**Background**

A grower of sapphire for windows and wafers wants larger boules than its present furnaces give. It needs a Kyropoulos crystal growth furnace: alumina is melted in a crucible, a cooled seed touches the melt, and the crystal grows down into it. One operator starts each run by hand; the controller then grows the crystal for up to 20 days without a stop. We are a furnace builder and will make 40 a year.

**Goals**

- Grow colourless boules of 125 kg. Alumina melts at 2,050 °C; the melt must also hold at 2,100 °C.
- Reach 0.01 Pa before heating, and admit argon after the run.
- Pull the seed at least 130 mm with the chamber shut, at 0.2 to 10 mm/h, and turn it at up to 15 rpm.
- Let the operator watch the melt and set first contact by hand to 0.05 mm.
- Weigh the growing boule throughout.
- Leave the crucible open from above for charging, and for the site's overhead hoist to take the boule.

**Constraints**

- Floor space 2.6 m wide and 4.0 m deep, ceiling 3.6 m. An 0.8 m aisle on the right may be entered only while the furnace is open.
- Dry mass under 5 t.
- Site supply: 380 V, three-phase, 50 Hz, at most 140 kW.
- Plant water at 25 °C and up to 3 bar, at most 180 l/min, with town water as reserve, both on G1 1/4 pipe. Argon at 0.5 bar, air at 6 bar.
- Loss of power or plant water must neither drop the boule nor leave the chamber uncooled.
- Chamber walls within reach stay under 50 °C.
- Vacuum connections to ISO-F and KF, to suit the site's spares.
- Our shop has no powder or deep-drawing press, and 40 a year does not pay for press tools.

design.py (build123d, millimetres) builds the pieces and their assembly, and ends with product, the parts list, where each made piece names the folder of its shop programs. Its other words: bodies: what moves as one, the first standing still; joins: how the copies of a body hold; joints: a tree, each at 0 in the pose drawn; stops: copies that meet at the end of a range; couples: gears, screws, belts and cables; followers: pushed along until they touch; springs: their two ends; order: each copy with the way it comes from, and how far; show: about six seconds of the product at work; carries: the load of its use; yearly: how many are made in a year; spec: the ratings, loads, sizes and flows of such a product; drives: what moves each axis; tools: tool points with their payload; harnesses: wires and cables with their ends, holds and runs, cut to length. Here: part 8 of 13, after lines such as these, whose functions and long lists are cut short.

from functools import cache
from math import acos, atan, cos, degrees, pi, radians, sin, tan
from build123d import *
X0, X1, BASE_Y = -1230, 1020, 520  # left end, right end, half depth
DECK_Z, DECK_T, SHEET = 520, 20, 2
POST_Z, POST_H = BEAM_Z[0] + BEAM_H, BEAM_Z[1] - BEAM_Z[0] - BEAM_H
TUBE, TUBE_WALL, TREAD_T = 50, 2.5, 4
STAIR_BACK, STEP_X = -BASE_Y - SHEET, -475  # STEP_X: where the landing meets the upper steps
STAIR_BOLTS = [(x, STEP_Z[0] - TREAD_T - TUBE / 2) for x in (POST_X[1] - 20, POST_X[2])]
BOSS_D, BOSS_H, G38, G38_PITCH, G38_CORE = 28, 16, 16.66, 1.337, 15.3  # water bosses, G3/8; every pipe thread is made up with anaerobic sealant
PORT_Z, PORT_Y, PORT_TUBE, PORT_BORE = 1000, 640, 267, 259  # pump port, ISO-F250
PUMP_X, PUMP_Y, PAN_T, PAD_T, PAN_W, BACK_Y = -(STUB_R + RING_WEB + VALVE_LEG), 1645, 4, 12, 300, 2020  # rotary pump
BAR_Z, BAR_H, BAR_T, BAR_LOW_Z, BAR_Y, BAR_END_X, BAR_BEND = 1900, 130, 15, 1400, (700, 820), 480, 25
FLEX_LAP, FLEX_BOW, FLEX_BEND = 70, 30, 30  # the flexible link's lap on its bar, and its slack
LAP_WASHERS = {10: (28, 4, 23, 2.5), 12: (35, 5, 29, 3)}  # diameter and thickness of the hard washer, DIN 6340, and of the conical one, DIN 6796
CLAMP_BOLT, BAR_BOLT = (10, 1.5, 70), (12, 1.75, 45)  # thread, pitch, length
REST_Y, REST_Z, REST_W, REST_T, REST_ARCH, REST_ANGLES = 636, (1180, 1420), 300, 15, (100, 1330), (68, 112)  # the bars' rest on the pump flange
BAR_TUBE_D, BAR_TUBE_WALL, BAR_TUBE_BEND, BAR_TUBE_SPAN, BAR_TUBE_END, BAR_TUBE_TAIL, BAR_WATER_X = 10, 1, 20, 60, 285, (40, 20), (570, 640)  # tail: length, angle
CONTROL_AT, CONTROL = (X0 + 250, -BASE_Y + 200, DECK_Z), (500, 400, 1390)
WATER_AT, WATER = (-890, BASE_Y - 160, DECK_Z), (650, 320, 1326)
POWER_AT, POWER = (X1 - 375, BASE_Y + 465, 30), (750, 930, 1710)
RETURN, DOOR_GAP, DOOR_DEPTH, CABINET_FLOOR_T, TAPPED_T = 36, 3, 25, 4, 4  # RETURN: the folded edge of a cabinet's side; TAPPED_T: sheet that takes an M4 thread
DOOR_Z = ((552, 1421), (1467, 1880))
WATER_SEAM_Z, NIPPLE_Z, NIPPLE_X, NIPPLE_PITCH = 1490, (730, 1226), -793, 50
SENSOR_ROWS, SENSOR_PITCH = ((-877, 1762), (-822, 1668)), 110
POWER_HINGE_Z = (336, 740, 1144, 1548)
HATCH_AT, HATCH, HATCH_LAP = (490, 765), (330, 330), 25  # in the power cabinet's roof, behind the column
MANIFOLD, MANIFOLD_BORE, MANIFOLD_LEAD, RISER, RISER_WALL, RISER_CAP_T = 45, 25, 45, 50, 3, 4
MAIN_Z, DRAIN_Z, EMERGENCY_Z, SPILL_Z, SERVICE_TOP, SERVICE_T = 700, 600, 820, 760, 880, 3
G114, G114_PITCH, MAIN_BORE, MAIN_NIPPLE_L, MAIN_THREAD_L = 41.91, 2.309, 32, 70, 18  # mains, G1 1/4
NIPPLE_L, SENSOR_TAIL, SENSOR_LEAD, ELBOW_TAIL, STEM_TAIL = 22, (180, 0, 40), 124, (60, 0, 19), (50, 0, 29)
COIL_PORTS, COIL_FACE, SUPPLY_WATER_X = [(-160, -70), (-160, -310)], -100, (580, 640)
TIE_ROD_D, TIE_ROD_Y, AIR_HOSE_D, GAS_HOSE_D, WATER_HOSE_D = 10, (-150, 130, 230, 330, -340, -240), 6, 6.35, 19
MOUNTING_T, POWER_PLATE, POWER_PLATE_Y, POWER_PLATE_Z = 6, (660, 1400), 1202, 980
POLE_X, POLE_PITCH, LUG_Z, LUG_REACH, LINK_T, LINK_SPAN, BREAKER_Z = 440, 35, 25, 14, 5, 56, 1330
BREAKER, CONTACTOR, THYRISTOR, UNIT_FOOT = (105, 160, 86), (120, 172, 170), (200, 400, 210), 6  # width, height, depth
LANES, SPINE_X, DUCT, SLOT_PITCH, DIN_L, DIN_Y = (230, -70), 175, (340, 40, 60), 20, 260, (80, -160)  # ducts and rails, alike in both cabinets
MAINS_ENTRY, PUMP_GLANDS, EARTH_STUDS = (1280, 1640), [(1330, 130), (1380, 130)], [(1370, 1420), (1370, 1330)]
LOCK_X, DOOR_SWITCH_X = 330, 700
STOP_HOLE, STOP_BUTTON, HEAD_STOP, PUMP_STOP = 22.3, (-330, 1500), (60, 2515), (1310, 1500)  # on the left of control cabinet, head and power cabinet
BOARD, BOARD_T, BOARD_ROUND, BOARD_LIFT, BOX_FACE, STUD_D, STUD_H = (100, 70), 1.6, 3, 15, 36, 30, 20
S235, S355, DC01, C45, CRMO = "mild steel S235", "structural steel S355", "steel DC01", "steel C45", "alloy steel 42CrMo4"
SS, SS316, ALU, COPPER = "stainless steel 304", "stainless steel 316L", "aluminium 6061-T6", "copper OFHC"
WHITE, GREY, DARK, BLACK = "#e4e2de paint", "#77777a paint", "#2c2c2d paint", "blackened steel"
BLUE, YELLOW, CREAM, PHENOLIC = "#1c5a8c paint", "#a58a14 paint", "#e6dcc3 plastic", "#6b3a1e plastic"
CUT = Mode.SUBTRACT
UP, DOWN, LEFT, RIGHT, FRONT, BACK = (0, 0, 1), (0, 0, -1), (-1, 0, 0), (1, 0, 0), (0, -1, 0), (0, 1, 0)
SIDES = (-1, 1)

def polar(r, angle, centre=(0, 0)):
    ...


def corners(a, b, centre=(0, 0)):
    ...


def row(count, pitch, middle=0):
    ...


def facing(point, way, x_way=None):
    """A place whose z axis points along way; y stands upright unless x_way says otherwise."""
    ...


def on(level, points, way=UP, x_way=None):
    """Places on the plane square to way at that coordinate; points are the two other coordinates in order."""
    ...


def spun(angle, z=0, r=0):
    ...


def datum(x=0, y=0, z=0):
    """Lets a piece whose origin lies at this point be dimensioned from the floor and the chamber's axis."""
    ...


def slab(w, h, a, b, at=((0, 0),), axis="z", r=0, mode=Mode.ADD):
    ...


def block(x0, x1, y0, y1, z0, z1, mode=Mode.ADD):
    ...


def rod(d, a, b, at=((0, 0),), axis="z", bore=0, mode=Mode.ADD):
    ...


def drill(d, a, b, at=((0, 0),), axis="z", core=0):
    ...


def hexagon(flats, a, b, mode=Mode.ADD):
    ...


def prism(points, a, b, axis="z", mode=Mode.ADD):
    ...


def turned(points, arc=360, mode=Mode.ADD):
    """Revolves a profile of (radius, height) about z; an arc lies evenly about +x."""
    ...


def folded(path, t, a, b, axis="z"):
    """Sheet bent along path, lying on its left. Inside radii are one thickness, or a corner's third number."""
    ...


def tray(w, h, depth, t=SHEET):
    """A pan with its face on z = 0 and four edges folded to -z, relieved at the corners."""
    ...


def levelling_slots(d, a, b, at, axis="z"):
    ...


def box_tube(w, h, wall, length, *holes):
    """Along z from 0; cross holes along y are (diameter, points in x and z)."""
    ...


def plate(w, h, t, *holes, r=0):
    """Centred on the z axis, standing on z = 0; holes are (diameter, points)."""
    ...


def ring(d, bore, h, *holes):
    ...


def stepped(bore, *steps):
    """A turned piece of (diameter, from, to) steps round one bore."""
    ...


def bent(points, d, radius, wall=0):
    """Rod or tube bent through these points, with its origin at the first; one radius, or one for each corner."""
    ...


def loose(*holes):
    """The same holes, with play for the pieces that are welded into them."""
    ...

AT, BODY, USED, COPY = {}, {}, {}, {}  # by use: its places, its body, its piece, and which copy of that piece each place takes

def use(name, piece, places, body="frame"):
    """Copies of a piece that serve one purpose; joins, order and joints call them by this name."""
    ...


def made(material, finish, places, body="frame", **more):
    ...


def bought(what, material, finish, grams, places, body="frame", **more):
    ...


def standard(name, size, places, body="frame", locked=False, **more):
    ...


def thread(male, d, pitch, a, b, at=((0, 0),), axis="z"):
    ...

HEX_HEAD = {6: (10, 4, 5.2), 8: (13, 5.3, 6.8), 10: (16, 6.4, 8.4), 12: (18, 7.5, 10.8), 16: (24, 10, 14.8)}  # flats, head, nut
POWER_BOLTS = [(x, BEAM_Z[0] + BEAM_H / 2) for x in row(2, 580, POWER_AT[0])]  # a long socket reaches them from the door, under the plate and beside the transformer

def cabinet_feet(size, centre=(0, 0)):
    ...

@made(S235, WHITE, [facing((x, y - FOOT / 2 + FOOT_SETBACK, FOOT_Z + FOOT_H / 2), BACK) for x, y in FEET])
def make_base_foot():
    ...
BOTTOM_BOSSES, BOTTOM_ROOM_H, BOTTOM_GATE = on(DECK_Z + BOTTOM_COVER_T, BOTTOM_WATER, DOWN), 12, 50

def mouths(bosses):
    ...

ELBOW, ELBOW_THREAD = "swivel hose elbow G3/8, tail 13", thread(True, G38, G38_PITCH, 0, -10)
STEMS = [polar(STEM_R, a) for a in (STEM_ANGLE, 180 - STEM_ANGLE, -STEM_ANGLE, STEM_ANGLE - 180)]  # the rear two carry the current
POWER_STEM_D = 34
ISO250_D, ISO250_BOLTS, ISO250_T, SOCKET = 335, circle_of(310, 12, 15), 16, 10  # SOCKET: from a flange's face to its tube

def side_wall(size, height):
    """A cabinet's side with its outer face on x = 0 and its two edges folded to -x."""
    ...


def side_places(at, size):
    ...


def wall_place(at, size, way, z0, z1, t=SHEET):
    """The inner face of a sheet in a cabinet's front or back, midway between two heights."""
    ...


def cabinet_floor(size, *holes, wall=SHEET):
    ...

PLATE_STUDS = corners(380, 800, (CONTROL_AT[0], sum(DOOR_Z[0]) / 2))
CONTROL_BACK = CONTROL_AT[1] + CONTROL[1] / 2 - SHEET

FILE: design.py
standard("Door catch screw", "ISO7380 M4x8", [at * Pos(u, 0, 4) for at in AT["Door catch"] for u in row(2, 30)])


@made(S235, WHITE, on(CONTROL_BACK, PLATE_STUDS, FRONT))
def make_mounting_boss():
    return ring(20, 6, STUD_H)


# ---- Water cabinet: two supply manifolds below, eight watched returns above
# Six supply ports on its front have open nipples, the others plugs. The loose hoses from nipples and sensors to the elbows on shells, lids, stems and seed shaft are fitted on site.

WATER_EAVES, WATER_FRONT = DECK_Z + WATER[2] - TAPPED_T, WATER_AT[1] - WATER[1] / 2
NIPPLES = [(x, z) for z in NIPPLE_Z for x in row(8, NIPPLE_PITCH, NIPPLE_X)]
FLOW_SENSORS = [(x, z) for middle, z in SENSOR_ROWS for x in row(4, SENSOR_PITCH, middle)]

SENSOR_LEADS, BUS_WAY, GROMMET_D = [(x, z - SENSOR_LEAD) for x, z in FLOW_SENSORS], (-780, 1250), 10
WATER_LID_SCREWS = [(x, y) for x in row(3, WATER[0] / 2 - 16) for y in row(3, WATER[1] / 2 - 16) if x or y]
WATER_MID_Z, WATER_EDGES = (DECK_Z + WATER_EAVES) / 2, row(2, WATER[0] - RETURN, WATER_AT[0])
WATER_BACK_ROWS = sorted(WATER_MID_Z + s * v for s in SIDES for v in (270, 330, 630))  # even about the middle: one side serves left and right


@made(S235, WHITE, [side_places(WATER_AT, WATER)[0] * Pos(0, 0, WATER_EAVES - DECK_Z) * Rot(180, 0, 0), side_places(WATER_AT, WATER)[1]])
def make_water_side():
    with BuildPart() as side:
        folded([(0, SHEET - WATER[1] / 2), (0, WATER[1] / 2), (-RETURN, WATER[1] / 2)], TAPPED_T, 0, WATER_EAVES - DECK_Z)
        drill(4, 0, WATER[1], [(-RETURN / 2, z - DECK_Z) for z in WATER_BACK_ROWS], "y")
    return side.part


def water_panel(z0, z1, *holes):
    return plate(WATER[0], z1 - z0, SHEET, *[(d, [(x - WATER_AT[0], z - (z0 + z1) / 2) for x, z in points]) for d, points in holes])


@made(DC01, GREY, wall_place(WATER_AT, WATER, FRONT, DECK_Z, WATER_SEAM_Z - 2))
def make_supply_panel():
    return water_panel(DECK_Z, WATER_SEAM_Z - 2, (17.5, NIPPLES))


@made(DC01, GREY, wall_place(WATER_AT, WATER, FRONT, WATER_SEAM_Z + 2, WATER_EAVES))
def make_return_panel():
    return water_panel(WATER_SEAM_Z + 2, WATER_EAVES, (17.5, FLOW_SENSORS), (GROMMET_D, SENSOR_LEADS))


@made(S235, WHITE, Pos(*WATER_AT))
def make_water_floor():
    return cabinet_floor(WATER, (9, cabinet_feet(WATER)), (110, [(0, 0)]), wall=TAPPED_T)


@made(S235, DARK, Pos(*WATER_AT[:2], WATER_EAVES))
def make_water_top_frame():
    with BuildPart() as frame:
        slab(*WATER[:2], 0, TAPPED_T, r=2)
        slab(WATER[0] - 64, WATER[1] - 64, 0, TAPPED_T, r=10, mode=CUT)
        drill(4, 0, TAPPED_T, WATER_LID_SCREWS)
    return frame.part


@made(DC01, WHITE, Pos(*WATER_AT[:2], WATER_EAVES + TAPPED_T))
def make_water_lid():
    return plate(WATER[0] + 4, WATER[1] + 4, SHEET, (4.5, WATER_LID_SCREWS), r=3)


BACK_MID_Z = (SERVICE_TOP + WATER_EAVES) / 2
WATER_BACK_SCREWS = [(x - WATER_AT[0], WATER_BACK_ROWS[k] - BACK_MID_Z) for x in WATER_EDGES for k in (2, 3, 5)]


@made(DC01, WHITE, facing((WATER_AT[0], BASE_Y, BACK_MID_Z), BACK))
def make_water_back():
    return plate(WATER[0] - 10, WATER_EAVES - SERVICE_TOP - 4, SHEET, (5, WATER_BACK_SCREWS), (GROMMET_D, [(WATER_AT[0] - BUS_WAY[0], BUS_WAY[1] - BACK_MID_Z)]), r=3)

standard("Water lid screw", "ISO7380 M4x8", [AT["Water lid"][0] * p for p in on(SHEET, WATER_LID_SCREWS)], finish=BLACK)
standard("Water back screw", "ISO7380 M4x8", [AT["Water back"][0] * p for p in on(SHEET, WATER_BACK_SCREWS)])


def manifold(count, pitch):
    """A drilled bar with G3/8 ports in its face (z = 0), open at its left end."""
    ports, middle = [(x, 0) for x in row(count, pitch)], -MANIFOLD / 2
    left, right = ports[0][0] - MANIFOLD_LEAD, ports[-1][0] + 30
    with BuildPart() as bar:
        block(left, right, middle, -middle, -MANIFOLD, 0)
        drill(MANIFOLD_BORE, left, right - 18, [(0, middle)], "x")
        drill(G38, middle, 0, ports)
    return bar.part


@made(SS, SS, on(WATER_FRONT + SHEET, [(NIPPLE_X, z) for z in NIPPLE_Z], FRONT))
def make_supply_manifold():
    return manifold(8, NIPPLE_PITCH)


@made(SS, SS, on(WATER_FRONT + SHEET, SENSOR_ROWS, FRONT))
def make_return_manifold():
    return manifold(4, SENSOR_PITCH)


NIPPLE_THREAD = thread(True, G38, G38_PITCH, 0, -11)


@bought("barbed hose nipple G3/8, tail 13, open bore 9", SS, "chrome", 35, on(WATER_FRONT, NIPPLES[8:14], FRONT), threads=NIPPLE_THREAD)
def make_supply_nipple():
    with BuildPart() as nipple:
        rod(G38, -11, 0)
        hexagon(19, 0, 6)
        rod(13, 6, NIPPLE_L)  # drawn without its barbs
        drill(9, -11, NIPPLE_L)
    return nipple.part


@bought("blanking plug G3/8 with long head", SS, "chrome", 48, on(WATER_FRONT, NIPPLES[:8] + NIPPLES[14:], FRONT), threads=NIPPLE_THREAD)
def make_supply_plug():
    """Shuts a port that no circuit uses."""
    with BuildPart() as plug:
        rod(G38, -11, 0)
        hexagon(19, 0, 6)
        turned([(0, 6), (6.5, 6), (6.5, NIPPLE_L, 2), (0, NIPPLE_L)])
    return plug.part


@bought("paddle-wheel flow and temperature sensor G3/8, 24 V, with check valve, swivel elbow and hose tail", SS, "chrome", 420, on(WATER_FRONT, FLOW_SENSORS, FRONT, DOWN),
        threads=thread(True, G38, G38_PITCH, 0, -11))
def make_flow_sensor():
    pipe = [(0, 40)]
    with BuildPart() as sensor:
        rod(G38, -11, 0)
        hexagon(24, 0, 8)
        turned([(0, 8), (11, 8), (11, 54, 4), (0, 54)])
        for d, a, b in ((19, 0, 150), (27, 58, 128), (24, 138, 152), (13, 152, 180)):
            rod(d, a, b, pipe, "x")
        rod(44, 22, 60, [(93, 0)])
        drill(10, -11, 46)
        drill(9, 0, 143, pipe, "x")
        drill(9, 146, 180, pipe, "x")  # the check valve lies between
    return sensor.part


# ---- Two risers join the manifolds to the mains on the service plate; all is one stainless weldment

FRONT_BORE_Y, RISER_Y, RISER_Z = WATER_FRONT + SHEET + MANIFOLD / 2, WATER_FRONT + SHEET + 1 + RISER / 2, DECK_Z + CABINET_FLOOR_T + RISER_CAP_T
SUPPLY_X, DRAIN_X = [ports[0][0] - MANIFOLD_LEAD - RISER / 2 for ports in (NIPPLES, FLOW_SENSORS)]
RISERS = [(SUPPLY_X, NIPPLE_Z[1] + 40), (DRAIN_X, SENSOR_ROWS[0][1] + 40)]
MAINS = [(SUPPLY_X, MAIN_Z), (SUPPLY_X, EMERGENCY_Z), (DRAIN_X, DRAIN_Z), (DRAIN_X, SPILL_Z)]  # plant in, town in, plant out, open drain
REAR_Y, REAR_SUPPLIES, REAR_RETURNS = BASE_Y - TAPPED_T, [(x, MAIN_Z) for x, z in NIPPLES[:8]], [(x, DRAIN_Z) for x, z in FLOW_SENSORS[:4]]
SERVICE_SCREWS = [(x, z) for x in WATER_EDGES for z in WATER_BACK_ROWS[:2]]
ARGON_INLET, BULKHEAD_L = (-760, 830), 26


def riser(k, manifolds):
    x, top = RISERS[k]
    with BuildPart() as tube:
        add(box_tube(RISER, RISER, RISER_WALL, top - RISER_Z))
        with datum(x, RISER_Y, RISER_Z):
            drill(MANIFOLD_BORE, x, x + RISER, [(FRONT_BORE_Y, z) for z in manifolds], "x")
            drill(MAIN_BORE, RISER_Y, RISER_Y + RISER, [p for p in MAINS if p[0] == x], "y")
    return tube.part


@made(SS, SS, Pos(SUPPLY_X, RISER_Y, RISER_Z))
def make_supply_riser():
    return riser(0, NIPPLE_Z)


@made(SS, SS, Pos(DRAIN_X, RISER_Y, RISER_Z))
def make_return_riser():
    return riser(1, [z for x, z in SENSOR_ROWS])


@made(SS, SS, [Pos(x, RISER_Y, RISER_Z - RISER_CAP_T) for x, top in RISERS] + [Pos(x, RISER_Y, top) for x, top in RISERS])
def make_riser_cap():
    return plate(RISER - 2, RISER - 2, RISER_CAP_T, r=4)


HEADER_Y = RISER_Y + RISER / 2


@made(SS, SS, on(HEADER_Y, MAINS[1::2], BACK))
def make_water_header():
    return box_tube(RISER, RISER, RISER_WALL, BASE_Y - HEADER_Y)


@made(SS, SS, on(HEADER_Y, MAINS[::2], BACK))
def make_branch_header():
    """Open on one side to a rear manifold."""
    with BuildPart() as tube:
        add(box_tube(RISER, RISER, RISER_WALL, BASE_Y - HEADER_Y))
        drill(MAIN_BORE, -RISER, 0, [(0, (REAR_Y + BASE_Y - MANIFOLD) / 2 - HEADER_Y)], "x")
    return tube.part


@made(SS, SS, facing((DRAIN_X + RISER / 2, FRONT_BORE_Y, SENSOR_ROWS[1][1]), RIGHT))
def make_return_branch():
    return ring(30, MANIFOLD_BORE, SENSOR_ROWS[1][0] - SENSOR_ROWS[0][0])


use("Rear supply manifold", "Supply manifold", facing((NIPPLE_X, REAR_Y, MAIN_Z), BACK, RIGHT))
use("Rear return manifold", "Return manifold", facing((SENSOR_ROWS[0][0], BASE_Y, DRAIN_Z), BACK, RIGHT))
use("Rear nipple", "Supply nipple", on(REAR_Y, REAR_SUPPLIES[2:], BACK))
use("Rear flow sensor", "Flow sensor", on(BASE_Y + SERVICE_T, REAR_RETURNS, BACK, DOWN))
use("Floor nipple", "Supply nipple", mouths(BOTTOM_BOSSES))
use("Coil nipple", "Supply nipple", [AT["Diffusion pump"][0] * p for p in on(COIL_FACE, COIL_PORTS, LEFT)])


@made(SS, SS, Pos(WATER_AT[0], BASE_Y, DECK_Z))
def make_service_plate():
    with BuildPart() as panel, datum(WATER_AT[0], 0, DECK_Z):
        slab(WATER[0] - 10, SERVICE_TOP - DECK_Z - 4, 0, SERVICE_T, [(WATER_AT[0], (SERVICE_TOP + DECK_Z) / 2 + 2)], "y", r=3)
        for d, points in ((MAIN_BORE, MAINS), (30, REAR_SUPPLIES), (17.5, REAR_RETURNS), *loose((12, [ARGON_INLET])), (5, SERVICE_SCREWS)):
            drill(d, 0, SERVICE_T, points, "y")
    return panel.part


standard("Service plate screw", "ISO7380 M4x8", on(BASE_Y + SERVICE_T, SERVICE_SCREWS, BACK))


def main_thread(male, a):
    return thread(male, G114, G114_PITCH, a, a + MAIN_THREAD_L)


@made(SS, SS, on(BASE_Y + SERVICE_T, MAINS, BACK), threads=main_thread(True, MAIN_NIPPLE_L - MAIN_THREAD_L))
def make_main_nipple():
    neck = MAIN_NIPPLE_L - MAIN_THREAD_L
    return stepped(MAIN_BORE, (45, 0, neck - 6), (38.5, neck - 6, neck), (G114, neck, MAIN_NIPPLE_L))  # G1 1/4, ISO 228


UNION_NUT, UNION_NUT_L, UNION_L = 52, 24, 34  # flats and length of a loose nut, and its length with the tail behind it
CHECK_L, REDUCER_L, MAIN_VALVE_L = UNION_L + 62, 104, 100  # from the face of the socket to the shoulder or the other face
MAIN_SEATS = [at * Pos(0, 0, MAIN_NIPPLE_L - MAIN_THREAD_L) for at in AT["Main nipple"]]
MAIN_SOCKETS = main_thread(False, 0) + main_thread(False, MAIN_VALVE_L - MAIN_THREAD_L)


def main_body(length, belly, spigot=False):
    """A fitting along z with a socket at z = 0, and a spigot or second socket at the other end. In both inlet lines the water enters reducer and check valve at the spigot."""
    rod(belly, 20, length - 20)
    for z in (0, length - 20):
        hexagon(50, z, z + 20)
    drill(G114, 0, MAIN_THREAD_L)
    rod(G114, length, length + MAIN_THREAD_L) if spigot else drill(G114, length - MAIN_THREAD_L, length)
    drill(MAIN_BORE, 0, length + MAIN_THREAD_L)


def union_end():
    """A loose nut with a flat seal, in place of a socket: the line is screwed up on the bench, and only this nut turns to put it on its nipple."""
    hexagon(UNION_NUT, 0, UNION_NUT_L)  # drawn in one with its valve
    rod(G114 + 1, UNION_NUT_L, UNION_L + MAIN_THREAD_L)
    drill(G114, 0, MAIN_THREAD_L)
    drill(MAIN_BORE, 0, UNION_L + MAIN_THREAD_L)


@bought("spring check valve G1 1/4, male inlet, outlet with loose union nut and flat seal, PN16", "brass CW617N", "brass", 760, MAIN_SEATS[:2],
        threads=main_thread(False, 0) + main_thread(True, CHECK_L))
def make_check_valve():
    with BuildPart() as valve:
        with Locations((0, 0, UNION_L)):
            main_body(CHECK_L - UNION_L, 56, True)
        union_end()
    return valve.part


MAIN_VALVE, MAIN_VALVES = "full-bore stop valve G1 1/4 with ball and lever, PN25", [MAIN_SEATS[0] * Pos(0, 0, CHECK_L + REDUCER_L), MAIN_SEATS[2]]
BALL_D, BALLS = 50, [at * Pos(0, 0, MAIN_VALVE_L / 2) for at in MAIN_VALVES]


@bought(MAIN_VALVE, "brass CW617N", "chrome", 720, MAIN_VALVES, threads=MAIN_SOCKETS)
def make_main_valve():
    with BuildPart() as body:
        main_body(MAIN_VALVE_L, 60)
        with Locations((0, 0, MAIN_VALVE_L / 2)):
            rod(24, 26, 44, axis="y")
            drill(12, 0, 44, axis="y")
            Sphere(BALL_D / 2, mode=CUT)
    return body.part


@bought(MAIN_VALVE, "brass CW617N", BLUE, 380, [])
def make_main_valve_ball():
    with BuildPart() as plug:
        Sphere(BALL_D / 2)
        rod(12, 20, 52, axis="y")
        slab(22, 140, 45, 49, [(0, 56)], "y", r=8)
        drill(MAIN_BORE, -BALL_D, BALL_D)
    return plug.part


use("Inlet ball", "Main valve ball", BALLS[0], "inlet ball")
use("Outlet ball", "Main valve ball", BALLS[1], "outlet ball")


@bought("diaphragm solenoid valve G1 1/4, normally open, 24 V 10 W, plug M12", "brass CW617N", "brass", 1700, MAIN_SEATS[1] * Pos(0, 0, CHECK_L + REDUCER_L), threads=MAIN_SOCKETS)
def make_emergency_valve():
    """Lets town water in when the pressure or the power fails."""
    middle = [(0, MAIN_VALVE_L / 2)]
    with BuildPart() as valve:
        slab(72, 58, 10, 44, middle, "y", r=10)
        slab(34, 40, 44, 90, middle, "y", r=5)  # coil
        rod(12, 90, 102, middle, "y")
        main_body(MAIN_VALVE_L, 54)
    return valve.part


def bonnet(length):
    """The spring cap of a pressure valve."""
    rod(44, 10, 80, [(0, length / 2)], "y")
    rod(24, 80, 100, [(0, length / 2)], "y")


@bought("pressure reducer G1 1/4 with strainer, male inlet, female outlet, set to 3 bar, PN16", "brass CW617N", "brass", 1500,
        [MAIN_SEATS[0] * spun(180, CHECK_L), MAIN_SEATS[1] * Pos(0, 0, CHECK_L)],
        threads=main_thread(False, 0) + main_thread(True, REDUCER_L))
def make_pressure_reducer():
    with BuildPart() as reducer:
        bonnet(REDUCER_L)
        main_body(REDUCER_L, 54, True)
    return reducer.part


@bought("full-bore spring overflow valve G1 1/4, inlet with loose union nut and flat seal, opens at 1.5 bar", "brass CW617N", "brass", 1540, MAIN_SEATS[3],
        threads=main_thread(False, 0) + main_thread(False, UNION_L + MAIN_VALVE_L - MAIN_THREAD_L))
def make_spill_valve():
    """With the plant's return shut or blocked, the water still passes every circuit, and leaves here for an open drain."""
    with BuildPart() as valve:
        with Locations((0, 0, UNION_L)):
            bonnet(MAIN_VALVE_L)
            main_body(MAIN_VALVE_L, 54)
        union_end()
    return valve.part


@bought("pressure switch G3/8, opens under 1.5 bar, 24 V, plug M12", SS, SS, 110, on(REAR_Y, REAR_SUPPLIES[:1], BACK), threads=ELBOW_THREAD)
def make_pressure_switch():
    with BuildPart() as switch:
        rod(G38, -10, 0)
        hexagon(24, 0, 20)
        rod(28, 20, 48)
        rod(12, 48, 60)
    return switch.part


@bought("spring relief valve G3/8, 3.5 bar, free outlet", "brass CW617N", "brass", 130, on(REAR_Y, REAR_SUPPLIES[1:2], BACK), threads=ELBOW_THREAD)
def make_relief_valve():
    with BuildPart() as valve:
        rod(G38, -10, 0)
        hexagon(24, 0, 20)
        rod(22, 20, 62)
        drill(10, -10, 20)
        drill(8, -11, 11, [(0, 28)], "y")
    return valve.part


@bought("weld-in bulkhead union for tube 6.35", SS316, SS, 55, on(BASE_Y + SERVICE_T, [ARGON_INLET], BACK))
def make_argon_inlet():
    with BuildPart() as union:
        rod(12, -BULKHEAD_L, 10)
        hexagon(17, 0, 6)
        hexagon(14, 10, 22)
        drill(GAS_HOSE_D, -BULKHEAD_L, 22)
    return union.part


# ---- Power cabinet, with its door at the rear

POWER_Z, POWER_EAVES = POWER_AT[2], POWER_AT[2] + POWER[2] - SHEET
POWER_BACK, POWER_OPENING = BASE_Y + POWER[1], POWER[0] - 2 * RETURN
POWER_HINGE, POWER_DOOR_W, POWER_SWING = (X1 - 4, POWER_BACK + 10), POWER[0] - 28, 210
SUPPLY_AT, SUPPLY_FEET = (POWER_AT[0] - 40, BASE_Y + 380), corners(500, 540)
BAR_WINDOW = (sum(BAR_Y) / 2 - BAR_T / 2, BAR_LOW_Z + BAR_H / 2)
INSULATOR_SCREWS, PAD_REACH, HANDLE_AXIS = corners(215, 150), 60, (POWER_PLATE_Y + MOUNTING_T + 60, BREAKER_Z)
INSULATOR_T, GLAND_FLANGE_T, GLAND_SCREWS = 10, 4, corners(74, 74)
DOOR_SWITCH_SCREWS = [(POWER_AT[0] - DOOR_SWITCH_X + u, 0) for u in row(2, 30)]
SUPPLY_FACE, SUPPLY_PORTS = SUPPLY_AT[1] - 290, [(x, POST_Z + POST_H / 2) for x in SUPPLY_WATER_X]  # water


@made(S235, DARK, on(BASE_Y + 20, [(SUPPLY_AT[0] + s * 200, POWER_Z / 2) for s in SIDES], BACK))
def make_power_plinth():
    return box_tube(60, POWER_Z, 3, POWER[1] - 40)


@made(S235, WHITE, Pos(*POWER_AT))
def make_power_floor():
    feet = [(x + SUPPLY_AT[0] - POWER_AT[0], y + SUPPLY_AT[1] - POWER_AT[1]) for x, y in SUPPLY_FEET]
    return cabinet_floor(POWER, (11, feet))


@made(S235, WHITE, [Pos(SUPPLY_AT) * p for p in on(POWER_Z, SUPPLY_FEET, DOWN)])
def make_supply_pad():
    with BuildPart() as pad:
        block(-18, 18, -PAD_REACH, 20, 0, PAD_T)
        drill(10, 0, PAD_T)
    return pad.part


@made(DC01, WHITE, side_places(POWER_AT, POWER)[0])
def make_power_left_side():
    with BuildPart() as side:
        side_wall(POWER, POWER[2] - SHEET)
        slab(190, BAR_H + 50, -SHEET, 0, [(POWER_AT[1] - BAR_WINDOW[0], BAR_WINDOW[1] - POWER_Z)], "x", r=10, mode=CUT)  # for the bars
        for d, points in ((4.5, [(BAR_WINDOW[0] + u, BAR_WINDOW[1] + v) for u, v in INSULATOR_SCREWS]), (6.6, [(MAINS_ENTRY[0] + u, MAINS_ENTRY[1] + v) for u, v in GLAND_SCREWS]),
                          (64, [MAINS_ENTRY]), (12.2, PUMP_GLANDS + [HANDLE_AXIS]), (STOP_HOLE, [PUMP_STOP])):
            drill(d, -SHEET, 0, [(POWER_AT[1] - y, z - POWER_Z) for y, z in points], "x")
    return side.part


@made(DC01, WHITE, side_places(POWER_AT, POWER)[1])
def make_power_right_side():
    with BuildPart() as side:
        side_wall(POWER, POWER[2] - SHEET)
    return side.part


@made(DC01, WHITE, wall_place(POWER_AT, POWER, FRONT, POWER_Z, POWER_EAVES))
def make_power_front():
    middle = (POWER_Z + POWER_EAVES) / 2
    with BuildPart() as front:
        slab(POWER_OPENING, POWER[2] - SHEET, 0, SHEET)
        levelling_slots(11, 0, SHEET, [(x - POWER_AT[0], z - middle) for x, z in POWER_BOLTS])
        drill(90, 0, SHEET, [(120, POST_Z + POST_H / 2 - middle)])  # cables and hoses pass into the base
        drill(45, 0, SHEET, [(x - POWER_AT[0], z - middle) for x, z in SUPPLY_PORTS])
    return front.part


HATCH_SCREWS = corners(*[side + HATCH_LAP for side in HATCH])


@made(S235, WHITE, Pos(*POWER_AT[:2], POWER_EAVES))
def make_power_roof():
    with BuildPart() as roof:
        slab(*POWER[:2], 0, TAPPED_T, r=2 * SHEET)
        with datum(*POWER_AT[:2]), Locations(HATCH_AT):
            slab(*HATCH, 0, TAPPED_T, r=20, mode=CUT)
            drill(4, 0, TAPPED_T, HATCH_SCREWS)
    return roof.part


@made(DC01, WHITE, Pos(*HATCH_AT, POWER_EAVES + TAPPED_T))
def make_power_hatch():
    """Lies 250 over the bars' eight bolts and four hoses, which are seen and tightened through it."""
    return plate(*[side + 2 * HATCH_LAP for side in HATCH], SHEET, (4.5, HATCH_SCREWS), r=6)


standard("Power hatch screw", "ISO7380 M4x8", [AT["Power hatch"][0] * p for p in on(SHEET, HATCH_SCREWS)])


@made(S235, WHITE, [wall_place(POWER_AT, POWER, BACK, z, z + RETURN, TAPPED_T) for z in (POWER_Z + CABINET_FLOOR_T, POWER_EAVES - RETURN)])
def make_power_sill():
    return plate(POWER_OPENING, RETURN, TAPPED_T, (4, DOOR_SWITCH_SCREWS))


@made(DC01, WHITE, facing((POWER_AT[0], POWER_BACK + 20, POWER_Z + POWER[2] / 2), BACK), "power door")
def make_power_door():
    with BuildPart() as door:
        tray(POWER_DOOR_W, POWER[2] - 8, 20)
        slab(160, 8, -SHEET, 0, [(u, v) for u in row(3, 185) for s in SIDES for v in row(5, 22, s * 660)], mode=CUT)  # vents
        drill(22.3, -SHEET, 0, [(POWER_AT[0] - LOCK_X, 0)])
    return door.part


POWER_HINGE_NAME = "weld-on hinge 14 x 56"


@bought(POWER_HINGE_NAME, S235, WHITE, 45, [Pos(*POWER_HINGE, z) for z in POWER_HINGE_Z])
def make_power_hinge_pin():
    with BuildPart() as half:
        rod(14, -28, 0)
        block(-9, 0, -10, -2, -28, 0)
        rod(7.9, 0, 20)
    return half.part


@bought(POWER_HINGE_NAME, S235, WHITE, 35, AT["Power hinge pin"], "power door")
def make_power_hinge_socket():
    with BuildPart() as half:
        rod(14, 0, 28)
        block(-10, 0, -6.5, 5, 0, 28)
        drill(8, 0, 21)
    return half.part


standard("Control cabinet bolt", "ISO4762 M8x20", on(DECK_Z + CABINET_FLOOR_T, cabinet_feet(CONTROL, CONTROL_AT)))
standard("Water cabinet bolt", "ISO4762 M8x20", on(DECK_Z + CABINET_FLOOR_T, cabinet_feet(WATER, WATER_AT)))
standard("Power cabinet bolt", "ISO4017 M10x20", on(BASE_Y + SHEET, POWER_BOLTS, BACK))


# ---- Heater supply. Its two bars end behind the lid's rim, and flexible links lead on to the rear stems: with these off, the large lid lifts straight up

CLAMP_W, CLAMP_SLIT = 44, 2
BAR_X = (STEMS[0][0] + CLAMP_W / 2, STEMS[1][0] - CLAMP_W / 2 - BAR_T)  # left faces: each bar lies outside its stem, 60 or more from the lid's lugs
REST_BOLTS = [polar(ISO250_D / 2 + PAD_REACH, a, (0, PORT_Z)) for a in REST_ANGLES]
BAR_BOLTS = corners(60, 60, (BAR_END_X - 55, BAR_LOW_Z + BAR_H / 2))
CLAMP_BOLTS = [(34, z) for z in row(3, 42, BAR_H / 2)]
BAR_FRONT = BAR_Y[0] - 3 * BAR_T - BAR_H
FLEX_BOLTS = [(BAR_FRONT + FLEX_LAP / 2, BAR_Z + z) for u, z in CLAMP_BOLTS]
BAR_TAILS, BAR_TAIL_TOP = [[(x - SUPPLY_AT[0], y + 50 - SUPPLY_AT[1]) for x in BAR_WATER_X] for y in BAR_Y], 1245  # a branch of the rectifier's water for each bar
TERMINAL_THREADS = [t for y in BAR_Y for t in thread(False, 12, 1.75, y - SUPPLY_AT[1], y + 20 - SUPPLY_AT[1],
                                                     [(x - SUPPLY_AT[0], z - POWER_Z - CABINET_FLOOR_T) for x, z in BAR_BOLTS], "y")]
SUPPLY_THREADS = thread(False, G38, G38_PITCH, SUPPLY_FACE - SUPPLY_AT[1], SUPPLY_FACE + 12 - SUPPLY_AT[1],
                        [(x - SUPPLY_AT[0], z - POWER_Z - CABINET_FLOOR_T) for x, z in SUPPLY_PORTS], "y")


@bought("water-cooled transformer-rectifier, 380 V three-phase to 11 V 10000 A, 110 kW, with measuring shunt", "steel and copper", GREY, 480000,
        Pos(*SUPPLY_AT, POWER_Z + CABINET_FLOOR_T), threads=TERMINAL_THREADS + SUPPLY_THREADS)
def make_heater_supply():
    z = POWER_Z + CABINET_FLOOR_T
    with BuildPart() as supply:
        slab(540, 60, 0, 10, [(0, v) for v in row(2, 540)])
        slab(440, 580, 10, 760, r=20)  # transformer
        slab(440, 460, 760, 1220, [(0, -40)], r=10)  # rectifier
        rod(BAR_TUBE_D, 1220, BAR_TAIL_TOP, sum(BAR_TAILS, []), bore=BAR_TUBE_D - 2 * BAR_TUBE_WALL)
        block(-215, -65, 290, 350, 60, 130)
        terminal_holes("Heater supply")
        drill(11, 0, 10, SUPPLY_FEET)
        with datum(*SUPPLY_AT, z):
            drill(G38, SUPPLY_FACE, SUPPLY_FACE + 20, SUPPLY_PORTS, "y")
            for y in BAR_Y:
                block(BAR_END_X - 110, BAR_END_X + 20, y, y + 20, z + 1200, BAR_LOW_Z + BAR_H)
                drill(12, y, y + 20, BAR_BOLTS, "y")
    return supply.part


use("Rectifier nipple", "Supply nipple", on(SUPPLY_FACE, SUPPLY_PORTS, FRONT))
standard("Heater supply bolt", "ISO4017 M10x35", [AT["Heater supply"][0] * p for p in on(10, SUPPLY_FEET)])


@made("brass C360", "brass", [Pos(*STEMS[0], BAR_Z), Pos(*STEMS[1], BAR_Z + BAR_H) * Rot(0, 180, 0)])
def make_stem_clamp():
    with BuildPart() as clamp:
        slab(CLAMP_W, 76, 0, BAR_H, [(0, 14)], r=3)
        drill(POWER_STEM_D, 0, BAR_H)
        block(-CLAMP_SLIT / 2, CLAMP_SLIT / 2, 0, 52, 0, BAR_H, CUT)
        drill(11, 0, CLAMP_W / 2, CLAMP_BOLTS, "x")
        drill(10, -CLAMP_W / 2, 0, CLAMP_BOLTS, "x")
    return clamp.part


def bus_bar(k):
    """Down behind the chamber, and with one bend into the cabinet; the rest and the cabinet's insulator carry it."""
    x, y, front, edge, rear = BAR_X[k], STEMS[k][1], BAR_FRONT, BAR_FRONT + BAR_H, BAR_Y[k]
    with BuildPart() as bar, datum(x, y, BAR_Z):
        prism([(front, BAR_Z + BAR_H), (front, BAR_LOW_Z, 15), (edge, BAR_LOW_Z), (edge, BAR_Z + BAR_H, 15)], x, x + BAR_T, "x")
        folded([(BAR_END_X, rear), (x, rear, BAR_BEND), (x, edge)], BAR_T, BAR_LOW_Z, BAR_LOW_Z + BAR_H)
        drill(12, x, x + BAR_T, FLEX_BOLTS, "x")
        drill(13.5, rear - BAR_T, rear, BAR_BOLTS, "y")
    return bar.part


@made("copper ETP", YELLOW, Pos(BAR_X[0], STEMS[0][1], BAR_Z))
def make_plus_bar():
    return bus_bar(0)


@made("copper ETP", YELLOW, Pos(BAR_X[1], STEMS[1][1], BAR_Z))
def make_minus_bar():
    return bus_bar(1)


@bought(f"laminated flexible copper connector {BAR_H} x {BAR_T} x 300, foils 0.2, press-welded ends, sleeved", "copper ETP", YELLOW, 5200,
        [at * Pos(CLAMP_W / 2, 0, 0) for at in AT["Stem clamp"]])
def make_flexible_link():
    """Its bow takes up growth and build error; for height, the clamp slides on the stem. Its cooled ends keep its middle within 25 K of theirs."""
    lap = BAR_FRONT - STEMS[0][1]
    start, finish = 75, lap - 20
    with BuildPart() as link:
        folded([(BAR_T, -20), (BAR_T, start, FLEX_BEND), (BAR_T + FLEX_BOW, (start + finish) / 2, FLEX_BEND), (2 * BAR_T, finish, FLEX_BEND),
                (2 * BAR_T, lap + FLEX_LAP)], BAR_T, 0, BAR_H)
        drill(11, 0, BAR_T, CLAMP_BOLTS, "x")
        drill(13.5, BAR_T, 2 * BAR_T, [(y - STEMS[0][1], z - BAR_Z) for y, z in FLEX_BOLTS], "x")
    return link.part


def bar_tube_path(k):
    """Out along a bar's far side from the cabinet to the link, and back: the corners and their radii."""
    x, rear, middle = BAR_X[k] - BAR_TUBE_D / 2, BAR_Y[k] + BAR_TUBE_D / 2, BAR_FRONT + BAR_H / 2
    low = BAR_LOW_Z + BAR_H / 2
    out, back = [[(*polar(*BAR_TUBE_TAIL, (BAR_TUBE_END, rear)), low + v), (BAR_TUBE_END, rear, low + v), (x, rear, low + v),
                  (x, middle + v, low + v), (x, middle + v, BAR_Z - BAR_T)] for v in row(2, BAR_TUBE_SPAN)]
    fold = BAR_BEND + BAR_T + BAR_TUBE_D / 2
    return out + back[::-1], [BAR_TUBE_BEND, fold, *[BAR_TUBE_BEND] * 4, fold, BAR_TUBE_BEND]


def bar_tube(k):
    """At 5 A a mm2 each bar loses about 1.3 kW, which 3 l/min carry off with a rise of 6 K."""
    points, radii = bar_tube_path(k)
    return bent(points, BAR_TUBE_D, radii, BAR_TUBE_WALL)


@made("copper ETP", YELLOW, Pos(bar_tube_path(0)[0][0]))
def make_plus_bar_tube():
    return bar_tube(0)


@made("copper ETP", YELLOW, Pos(bar_tube_path(1)[0][0]))
def make_minus_bar_tube():
    return bar_tube(1)


def lap_bolt(d, length):
    """The hard washer lies on z = 0. The conical one, drawn flat, springs 0.5: it keeps 22 kN (M12: 34) on the lap, and the copper bears 42 MPa."""
    washer_d, washer_t, spring_d, spring_t = LAP_WASHERS[d]
    seat = washer_t + spring_t
    with BuildPart() as bolt:
        rod(d, seat - length, seat)
        rod(washer_d, 0, washer_t)
        rod(spring_d, washer_t, seat)
        hexagon(HEX_HEAD[d][0], seat, seat + HEX_HEAD[d][1])
    return bolt.part


def lap_bolts(d, pitch, length, grams, places):
    return bought(f"hexagon bolt M{d} x {length}, 8.8, with captive conical spring washer and hard flat washer", "bolt steel 23MnB4", "zinc steel", grams, places,
                  threads=thread(True, d, pitch, 0, sum(LAP_WASHERS[d][1::2]) - length))


@lap_bolts(*CLAMP_BOLT, 72, [at * p for at in AT["Flexible link"] for p in on(BAR_T, CLAMP_BOLTS, RIGHT)])
def make_long_washer_bolt():
    return lap_bolt(*CLAMP_BOLT[::2])


@lap_bolts(*BAR_BOLT, 96, [p for y in BAR_Y for p in on(y - BAR_T, BAR_BOLTS, FRONT)])
def make_bar_bolt():
    return lap_bolt(*BAR_BOLT[::2])


use("Link bolt", "Bar bolt", on(BAR_X[0] + 2 * BAR_T, FLEX_BOLTS, RIGHT) + on(BAR_X[1] - BAR_T, FLEX_BOLTS, LEFT))
use("Stair bolt", "Long washer bolt", on(STAIR_BACK - TUBE, STAIR_BOLTS, FRONT))
use("Bar rest lug", "Supply pad", [facing((x, REST_Y, z), FRONT) * spun(a - 90) for (x, z), a in zip(REST_BOLTS, REST_ANGLES)])


@made("phenolic laminate", PHENOLIC, facing((0, REST_Y, sum(REST_Z) / 2), BACK))
def make_bar_rest():
    """Carries both bars from the chamber and keeps them 220 apart; the shell's rear clamp swings out under its arch."""
    with BuildPart() as board, datum(y=sum(REST_Z) / 2):
        slab(REST_W, REST_Z[1] - REST_Z[0], 0, REST_T, [(0, sum(REST_Z) / 2)], r=6)
        slab(REST_ARCH[0], 2 * (REST_ARCH[1] - REST_Z[0]), 0, REST_T, [(0, REST_Z[0])], r=20, mode=CUT)
        slab(BAR_T + 8, BAR_H, 0, REST_T, [(x + BAR_T / 2, BAR_LOW_Z + BAR_H / 2) for x in BAR_X], r=4, mode=CUT)
        levelling_slots(11, 0, REST_T, REST_BOLTS)
    return board.part


standard("Bar rest bolt", "ISO4762 M10x25", on(REST_Y + REST_T, REST_BOLTS, BACK))


# ======== Electrics. A unit lies on its plate at z = 0, with y upward

def above(y, z, poles, pitch, x=0):
    return facing((x, y, z), BACK, RIGHT), poles, pitch


def below(y, z, poles, pitch, x=0):
    return facing((x, -y, z), FRONT, RIGHT), poles, pitch


def beside(x, y, poles, pitch):
    return facing((x, y, 30), RIGHT if x > 0 else LEFT, BACK), poles, pitch


TERMINALS = {  # each row's place on its unit, looking the way the wires leave; its poles and their pitch
    "Main breaker": {"in": above(BREAKER[1] / 2, 45, 3, POLE_PITCH), "tap": beside(-BREAKER[0] / 2, -50, 3, 12)},
    "Main contactor": {"coil": beside(-CONTACTOR[0] / 2, 0, 2, 10)},
    "Thyristor controller": {"out": below(THYRISTOR[1] / 2, 30, 3, POLE_PITCH), "control": beside(-THYRISTOR[0] / 2, 160, 5, 5), "sense": beside(-THYRISTOR[0] / 2, -160, 4, 5)},
    "Heater supply": {"in": (facing((-140, 328, 130), UP, LEFT), 4, POLE_PITCH), "sense": (facing((-65, 330, 110), RIGHT, UP), 4, 5)},
    "Control transformer": {"in": beside(75, 20, 3, 10), "out": below(65, 30, 3, 10)},
    "Motor starter": {"in": above(77, 40, 3, 14), "out": below(77, 50, 3, 14), "coil": below(77, 20, 2, 6, -14)},
    "Circuit breaker": {"in": above(42.5, 30, 2, 18), "out": below(42.5, 30, 2, 18)},
    "Terminal strip": {"in": above(24, 25, 12, 5.2), "out": below(24, 25, 12, 5.2)},
    "Earth bar": {"in": above(6, 10, 8, 9)},
    "Control supply": {"out": above(62.5, 40, 8, 6), "in": below(62.5, 40, 3, 8)},
    "Safety relay": {"in": above(50, 40, 4, 5), "out": below(50, 40, 4, 5)},
    "Controller": {"in": above(50, 40, 12, 5), "out": below(50, 40, 12, 5)},
    "Servo drive": {"in": above(75, 100, 3, 7.5, -6), "control": above(75, 35, 4, 3.5, 10)},
}


def terminal_holes(name):
    for at, poles, pitch in TERMINALS[name].values():
        with Locations(at):
            drill(round(0.7 * pitch), -3, 0, [(u, 0) for u in row(poles, pitch)])


CONTROL_PANEL = facing((CONTROL_AT[0], CONTROL_BACK - STUD_H - MOUNTING_T, sum(DOOR_Z[0]) / 2), FRONT)
POWER_FACE = facing((POWER_AT[0], POWER_PLATE_Y + MOUNTING_T, POWER_PLATE_Z), BACK)
POWER_PANEL = POWER_FACE * Pos(-140, 300)
PANELS = (CONTROL_PANEL, POWER_PANEL)


# ---- Main circuit: breaker, contactor and thyristor controller, one under the other and joined by copper links

POLES = row(3, POLE_PITCH)
MAIN_UNITS = [POWER_FACE * Pos(POWER_AT[0] - POLE_X, BREAKER_Z - POWER_PLATE_Z)]
LINKS = []
for upper, lower in ((BREAKER, CONTACTOR), (CONTACTOR, THYRISTOR)):
    LINKS += [MAIN_UNITS[-1] * Pos(u, -upper[1] / 2 - LUG_REACH - LINK_SPAN / 2, LUG_Z) for u in POLES]
    MAIN_UNITS.append(MAIN_UNITS[-1] * Pos(0, -(upper[1] + lower[1]) / 2 - 2 * LUG_REACH - LINK_SPAN))
LINK_HOLES, TRANSFORMER = [(0, v) for v in row(2, LINK_SPAN)], (150, 130, 150)


def unit_feet(size):
    return corners(size[0] + 16, size[1] - 24)


def lug_holes(size, *ends):
    return [(u, s * (size[1] / 2 + LUG_REACH)) for s in ends for u in POLES]


def bolted_unit(name, size, lugs=()):
    slab(size[0] + 32, size[1], 0, UNIT_FOOT, r=4)
    slab(*size[:2], 0, size[2], r=3)
    drill(6.6, 0, UNIT_FOOT, unit_feet(size))
    if lugs:
        slab(24, 2 * LUG_REACH, 8, LUG_Z, lugs)
        drill(8, 8, LUG_Z, lugs)
    terminal_holes(name)


MAIN_BREAKER = "moulded-case circuit breaker and isolator 250 A, 3 poles, 415 V, with tap-off terminals and lockable side handle"


@bought(MAIN_BREAKER, "PA6-GF30", "#3b3d40 plastic", 2300, MAIN_UNITS[0], threads=thread(False, 8, 1.25, LUG_Z, 8, lug_holes(BREAKER, -1)))
def make_main_breaker():
    with BuildPart() as breaker:
        bolted_unit("Main breaker", BREAKER, lug_holes(BREAKER, -1))
        slab(90, 80, 0, BREAKER[2] + 14, r=4)  # trip unit
        drill(10.1, 20, BREAKER[0], [(0, 60)], "x")
    return breaker.part

@bought(MAIN_BREAKER, "PA6-GF30", "red plastic", 260, on(POWER_AT[0] - POWER[0] / 2, [HANDLE_AXIS], LEFT), "isolator")
def make_main_breaker_handle():
    with BuildPart() as handle:
        rod(10, POWER_AT[0] - POWER[0] / 2 - POLE_X + 20, 1)
        rod(64, 1, 14)
        slab(20, 110, 14, 40, [(0, 25)], r=8)
    return handle.part


@bought("contactor 225 A, 3 poles, coil 24 V 6 W", "PA6-GF30", "#9a9da0 plastic", 5400, MAIN_UNITS[1], threads=thread(False, 8, 1.25, LUG_Z, 8, lug_holes(CONTACTOR, *SIDES)))
def make_main_contactor():
    with BuildPart() as contactor:
        bolted_unit("Main contactor", CONTACTOR, lug_holes(CONTACTOR, *SIDES))
        slab(24, 40, CONTACTOR[2] - 6, CONTACTOR[2], [(u, s * 55) for u in POLES for s in SIDES], mode=CUT)  # arc chutes
    return contactor.part


@bought("thyristor power controller 250 A, 400 V three-phase, for transformer loads, with fuses and fan, 24 V 30 W", "aluminium and steel", "grey paint", 14000, MAIN_UNITS[2],
        threads=thread(False, 8, 1.25, LUG_Z, 8, lug_holes(THYRISTOR, 1)))
def make_thyristor_controller():
    with BuildPart() as controller:
        bolted_unit("Thyristor controller", THYRISTOR, lug_holes(THYRISTOR, 1))
        slab(150, 6, THYRISTOR[2] - 4, THYRISTOR[2], [(0, v) for v in row(8, 14, -120)], mode=CUT)  # vents
        slab(80, 40, THYRISTOR[2] - 2, THYRISTOR[2], [(0, 110)], mode=CUT)  # display
    return controller.part


@made("copper ETP", "tin", LINKS)
def make_link_bar():
    return plate(22, LINK_SPAN + 24, LINK_T, (9, LINK_HOLES))


SHROUD, SHROUD_WALL, SHROUD_HOLE = (3 * POLE_PITCH + 3, LINK_SPAN + 2 * LUG_REACH - 1, 48), 3, (64, 0)


@bought("terminal shroud with phase barriers, 3 poles at 35, IP20", "PC V0", "#9a9da0 plastic", 90, [at * Pos(0, 0, -LUG_Z) for at in LINKS[1::3]])
def make_link_shroud():
    with BuildPart() as shroud:
        slab(*SHROUD[:2], 0, SHROUD[2])
        slab(24, 24, 0, SHROUD_WALL, [SHROUD_HOLE], r=2)
        slab(POLE_PITCH - SHROUD_WALL, SHROUD[1], 0, SHROUD[2] - SHROUD_WALL, [(u, 0) for u in POLES], mode=CUT)
        drill(4.5, 0, SHROUD_WALL, [SHROUD_HOLE])
    return shroud.part


@bought("control transformer 380 V to 230 V, 1000 VA, secondary earthed", "steel and copper", "#4a4640 paint", 12500, POWER_PANEL * Pos(30, -370))
def make_control_transformer():
    with BuildPart() as transformer:
        bolted_unit("Control transformer", (*TRANSFORMER[:2], 115))
        slab(96, 74, 0, TRANSFORMER[2], r=14)  # winding
    return transformer.part

standard("Shroud screw", "ISO7380 M4x8", [at * Pos(*SHROUD_HOLE, SHROUD_WALL) for at in AT["Link shroud"]])
standard("Link screw", "ISO4762 M8x20", [at * p for at in LINKS for p in on(LINK_T, LINK_HOLES)])
standard("Power unit screw", "ISO7380 M6x12", [at * p for at, size in zip(MAIN_UNITS + AT["Control transformer"], (BREAKER, CONTACTOR, THYRISTOR, TRANSFORMER))
                                              for p in on(UNIT_FOOT, unit_feet(size))], locked=True)


# ---- Rails and ducts, and what sits on them

DIN_RAILS = [CONTROL_PANEL * Pos(5, DIN_Y[0]), CONTROL_PANEL * Pos(45, DIN_Y[1]), *[POWER_PANEL * Pos(-25, y) for y in DIN_Y]]
DUCTS = [panel * at for panel, count in zip(PANELS, (1, 2)) for at in [Pos(SPINE_X - (DUCT[0] + DUCT[1]) / 2, y) for y in LANES]
         + [Pos(SPINE_X, LANES[0] + 1.5 * SLOT_PITCH - (k + 0.5) * DUCT[0]) * Rot(0, 0, 90) for k in range(count)]]
DIN_HOLES, DUCT_HOLES, EARTH_HOLES, DRIVE_HOLES = [(u, 0) for u in row(2, 225)], [(u, 0) for u in row(2, 250)], [(u, 0) for u in row(2, 90)], [(0, v) for v in row(2, 162)]


@bought("top-hat mounting rail 35 x 7.5 to EN 60715, 260 long", "galvanised steel DX51D", "zinc steel", 90, DIN_RAILS)
def make_mounting_rail():
    with BuildPart() as rail:
        slab(DIN_L, 27, 0, 7.5)
        slab(DIN_L, 35, 6.5, 7.5)
        slab(DIN_L, 25, 1, 7.5, mode=CUT)
        drill(4.5, 0, 1, DIN_HOLES)
    return rail.part


@bought("wide-slot wiring duct 40 x 60 with lid, 340 long", "PVC", "#9a9da0 plastic", 150, DUCTS)
def make_wire_duct():
    length, width, high = DUCT
    with BuildPart() as duct:
        slab(length, width, 0, high)
        slab(length, width - 4, 2, high - 2, mode=CUT)
        slab(15, width, 10, high - 6, [(u, 0) for u in row(length // SLOT_PITCH, SLOT_PITCH)], mode=CUT)
        drill(4.5, 0, 2, DUCT_HOLES)
        drill(9, 2, high, DUCT_HOLES)
    return duct.part


def rail_unit(name, width, height, depth, nose=0):
    """Its foot snaps behind both edges of the EN 60715 rail; nose is how far a middle of 45 stands out."""
    slab(width, height, 4.5, depth)
    slab(width, min(45, height - 16), 4.5, depth + nose)
    barb = [(17.8, 4.5), (16.9, 6.1), (16.9, 6.5), (17.5, 6.5), (17.5, 7.5)]
    prism(barb + [(-y, z) for y, z in barb[::-1]], -width / 2, width / 2, "x", CUT)
    terminal_holes(name)


@bought("two-pole miniature circuit breaker 6 A, for rail", "PA6", "white plastic", 230, [DIN_RAILS[0] * Pos(110, 0), DIN_RAILS[2] * Pos(90, 0)])
def make_circuit_breaker():
    with BuildPart() as breaker:
        rail_unit("Circuit breaker", 36, 85, 50, 24)
        slab(30, 8, 74, 84, [(0, 6)], r=2)  # toggle
    return breaker.part


@bought("switched supply 230 V to 24 V 10 A, four outputs with electronic fuses, for rail", "aluminium and steel", "aluminium", 900, DIN_RAILS[0] * Pos(57, 0))
def make_control_supply():
    with BuildPart() as supply:
        rail_unit("Control supply", 60, 125, 120)
        slab(40, 3, 118, 120, [(0, v) for v in row(9, 8)], mode=CUT)  # vents
    return supply.part


@bought("safety relay for stop button and door switch, 24 V 3 W, for rail", "PA6", "yellow plastic", 190, DIN_RAILS[0] * Pos(-118, 0))
def make_safety_relay():
    with BuildPart() as relay:
        rail_unit("Safety relay", 22.5, 100, 100, 20)
    return relay.part


PANEL_SOCKET = Pos(-45, 0, 86)


@bought("programmable controller with analogue inputs and outputs, CAN and RS-485, 24 V 12 W, for rail", "PC-ABS", "#3b3d40 plastic", 480, DIN_RAILS[0] * Pos(-41, 0))
def make_controller():
    with BuildPart() as controller:
        rail_unit("Controller", 130, 100, 65, 15)
        with Locations(PANEL_SOCKET):
            rod(12, -6, 0)
    return controller.part


@bought("compact motor starter 3 kW 400 V with overload trip, coil 24 V 2 W, for rail", "PA6", "#9a9da0 plastic", 900, [DIN_RAILS[2] * Pos(x, 0) for x in (-70, 10)])
def make_motor_starter():
    with BuildPart() as starter:
        rail_unit("Motor starter", 45, 154, 105, 20)
        rod(28, 125, 135)  # knob
    return starter.part


@bought("row of 12 feed-through terminals 2.5 mm2, for rail", "PA6", "#9a9da0 plastic", 100,
        [DIN_RAILS[1] * Pos(x, 0) for x in row(4, 64)] + [DIN_RAILS[3] * Pos(x, 0) for x in (-95, -25)])
def make_terminal_strip():
    with BuildPart() as strip:
        rail_unit("Terminal strip", 63, 48, 36, 12)
        drill(3.5, 42, 48, [(u, s * 9) for u in row(12, 5.2) for s in SIDES])
    return strip.part


ON_RAIL = [["Circuit breaker-1", "Control supply-1", "Controller-1", "Safety relay-1"], [f"Terminal strip-{k}" for k in (4, 3, 2, 1)],
           ["Circuit breaker-2", "Motor starter-2", "Motor starter-1"], ["Terminal strip-6", "Terminal strip-5"]]  # from right to left


@bought("earth terminal bar, 8 ways, 16 mm2", "brass CW617N", "brass", 130, [panel * Pos(100, 310) * Rot(0, 0, 180) for panel in PANELS])
def make_earth_bar():
    with BuildPart() as bar:
        slab(102, 12, 0, 3)
        slab(78, 12, 0, 18)
        drill(4.5, 0, 3, EARTH_HOLES)
        terminal_holes("Earth bar")
    return bar.part


DRIVE_SOCKETS = [Pos(0, y, 176) for y in (-25, 20)]  # motor, encoder


@bought("AC servo drive 0.4 kW, 230 V, CAN, with safe torque off and brake output", "aluminium and steel", "#3b3d40 plastic", 1000, [CONTROL_PANEL * Pos(x, -225) for x in (-168, -113)])
def make_servo_drive():
    with BuildPart() as drive:
        slab(40, 174, 0, 5, r=3)
        slab(40, 150, 0, 170)
        slab(24, 14, 168, 170, [(0, 55)], mode=CUT)  # display
        drill(5.5, 0, 5, DRIVE_HOLES)
        terminal_holes("Servo drive")
        with Locations(*DRIVE_SOCKETS):
            rod(12, -6, 0)
    return drive.part


BOARD_AT, BOARD_HOLES, BOARD_TERMINALS = CONTROL_PANEL * Pos(-30, 335, BOARD_LIFT), corners(BOARD[0] - 10, BOARD[1] - 10), {"J1": (22, -28), "J2": (-22, -28)}


@made("FR4", "green", BOARD_AT)
def make_weighing_board():
    """Reads the currents of the two cell amplifiers with 24 bits and gives the boule's weight to the controller."""
    return plate(*BOARD, BOARD_T, (3.2, BOARD_HOLES), r=BOARD_ROUND)
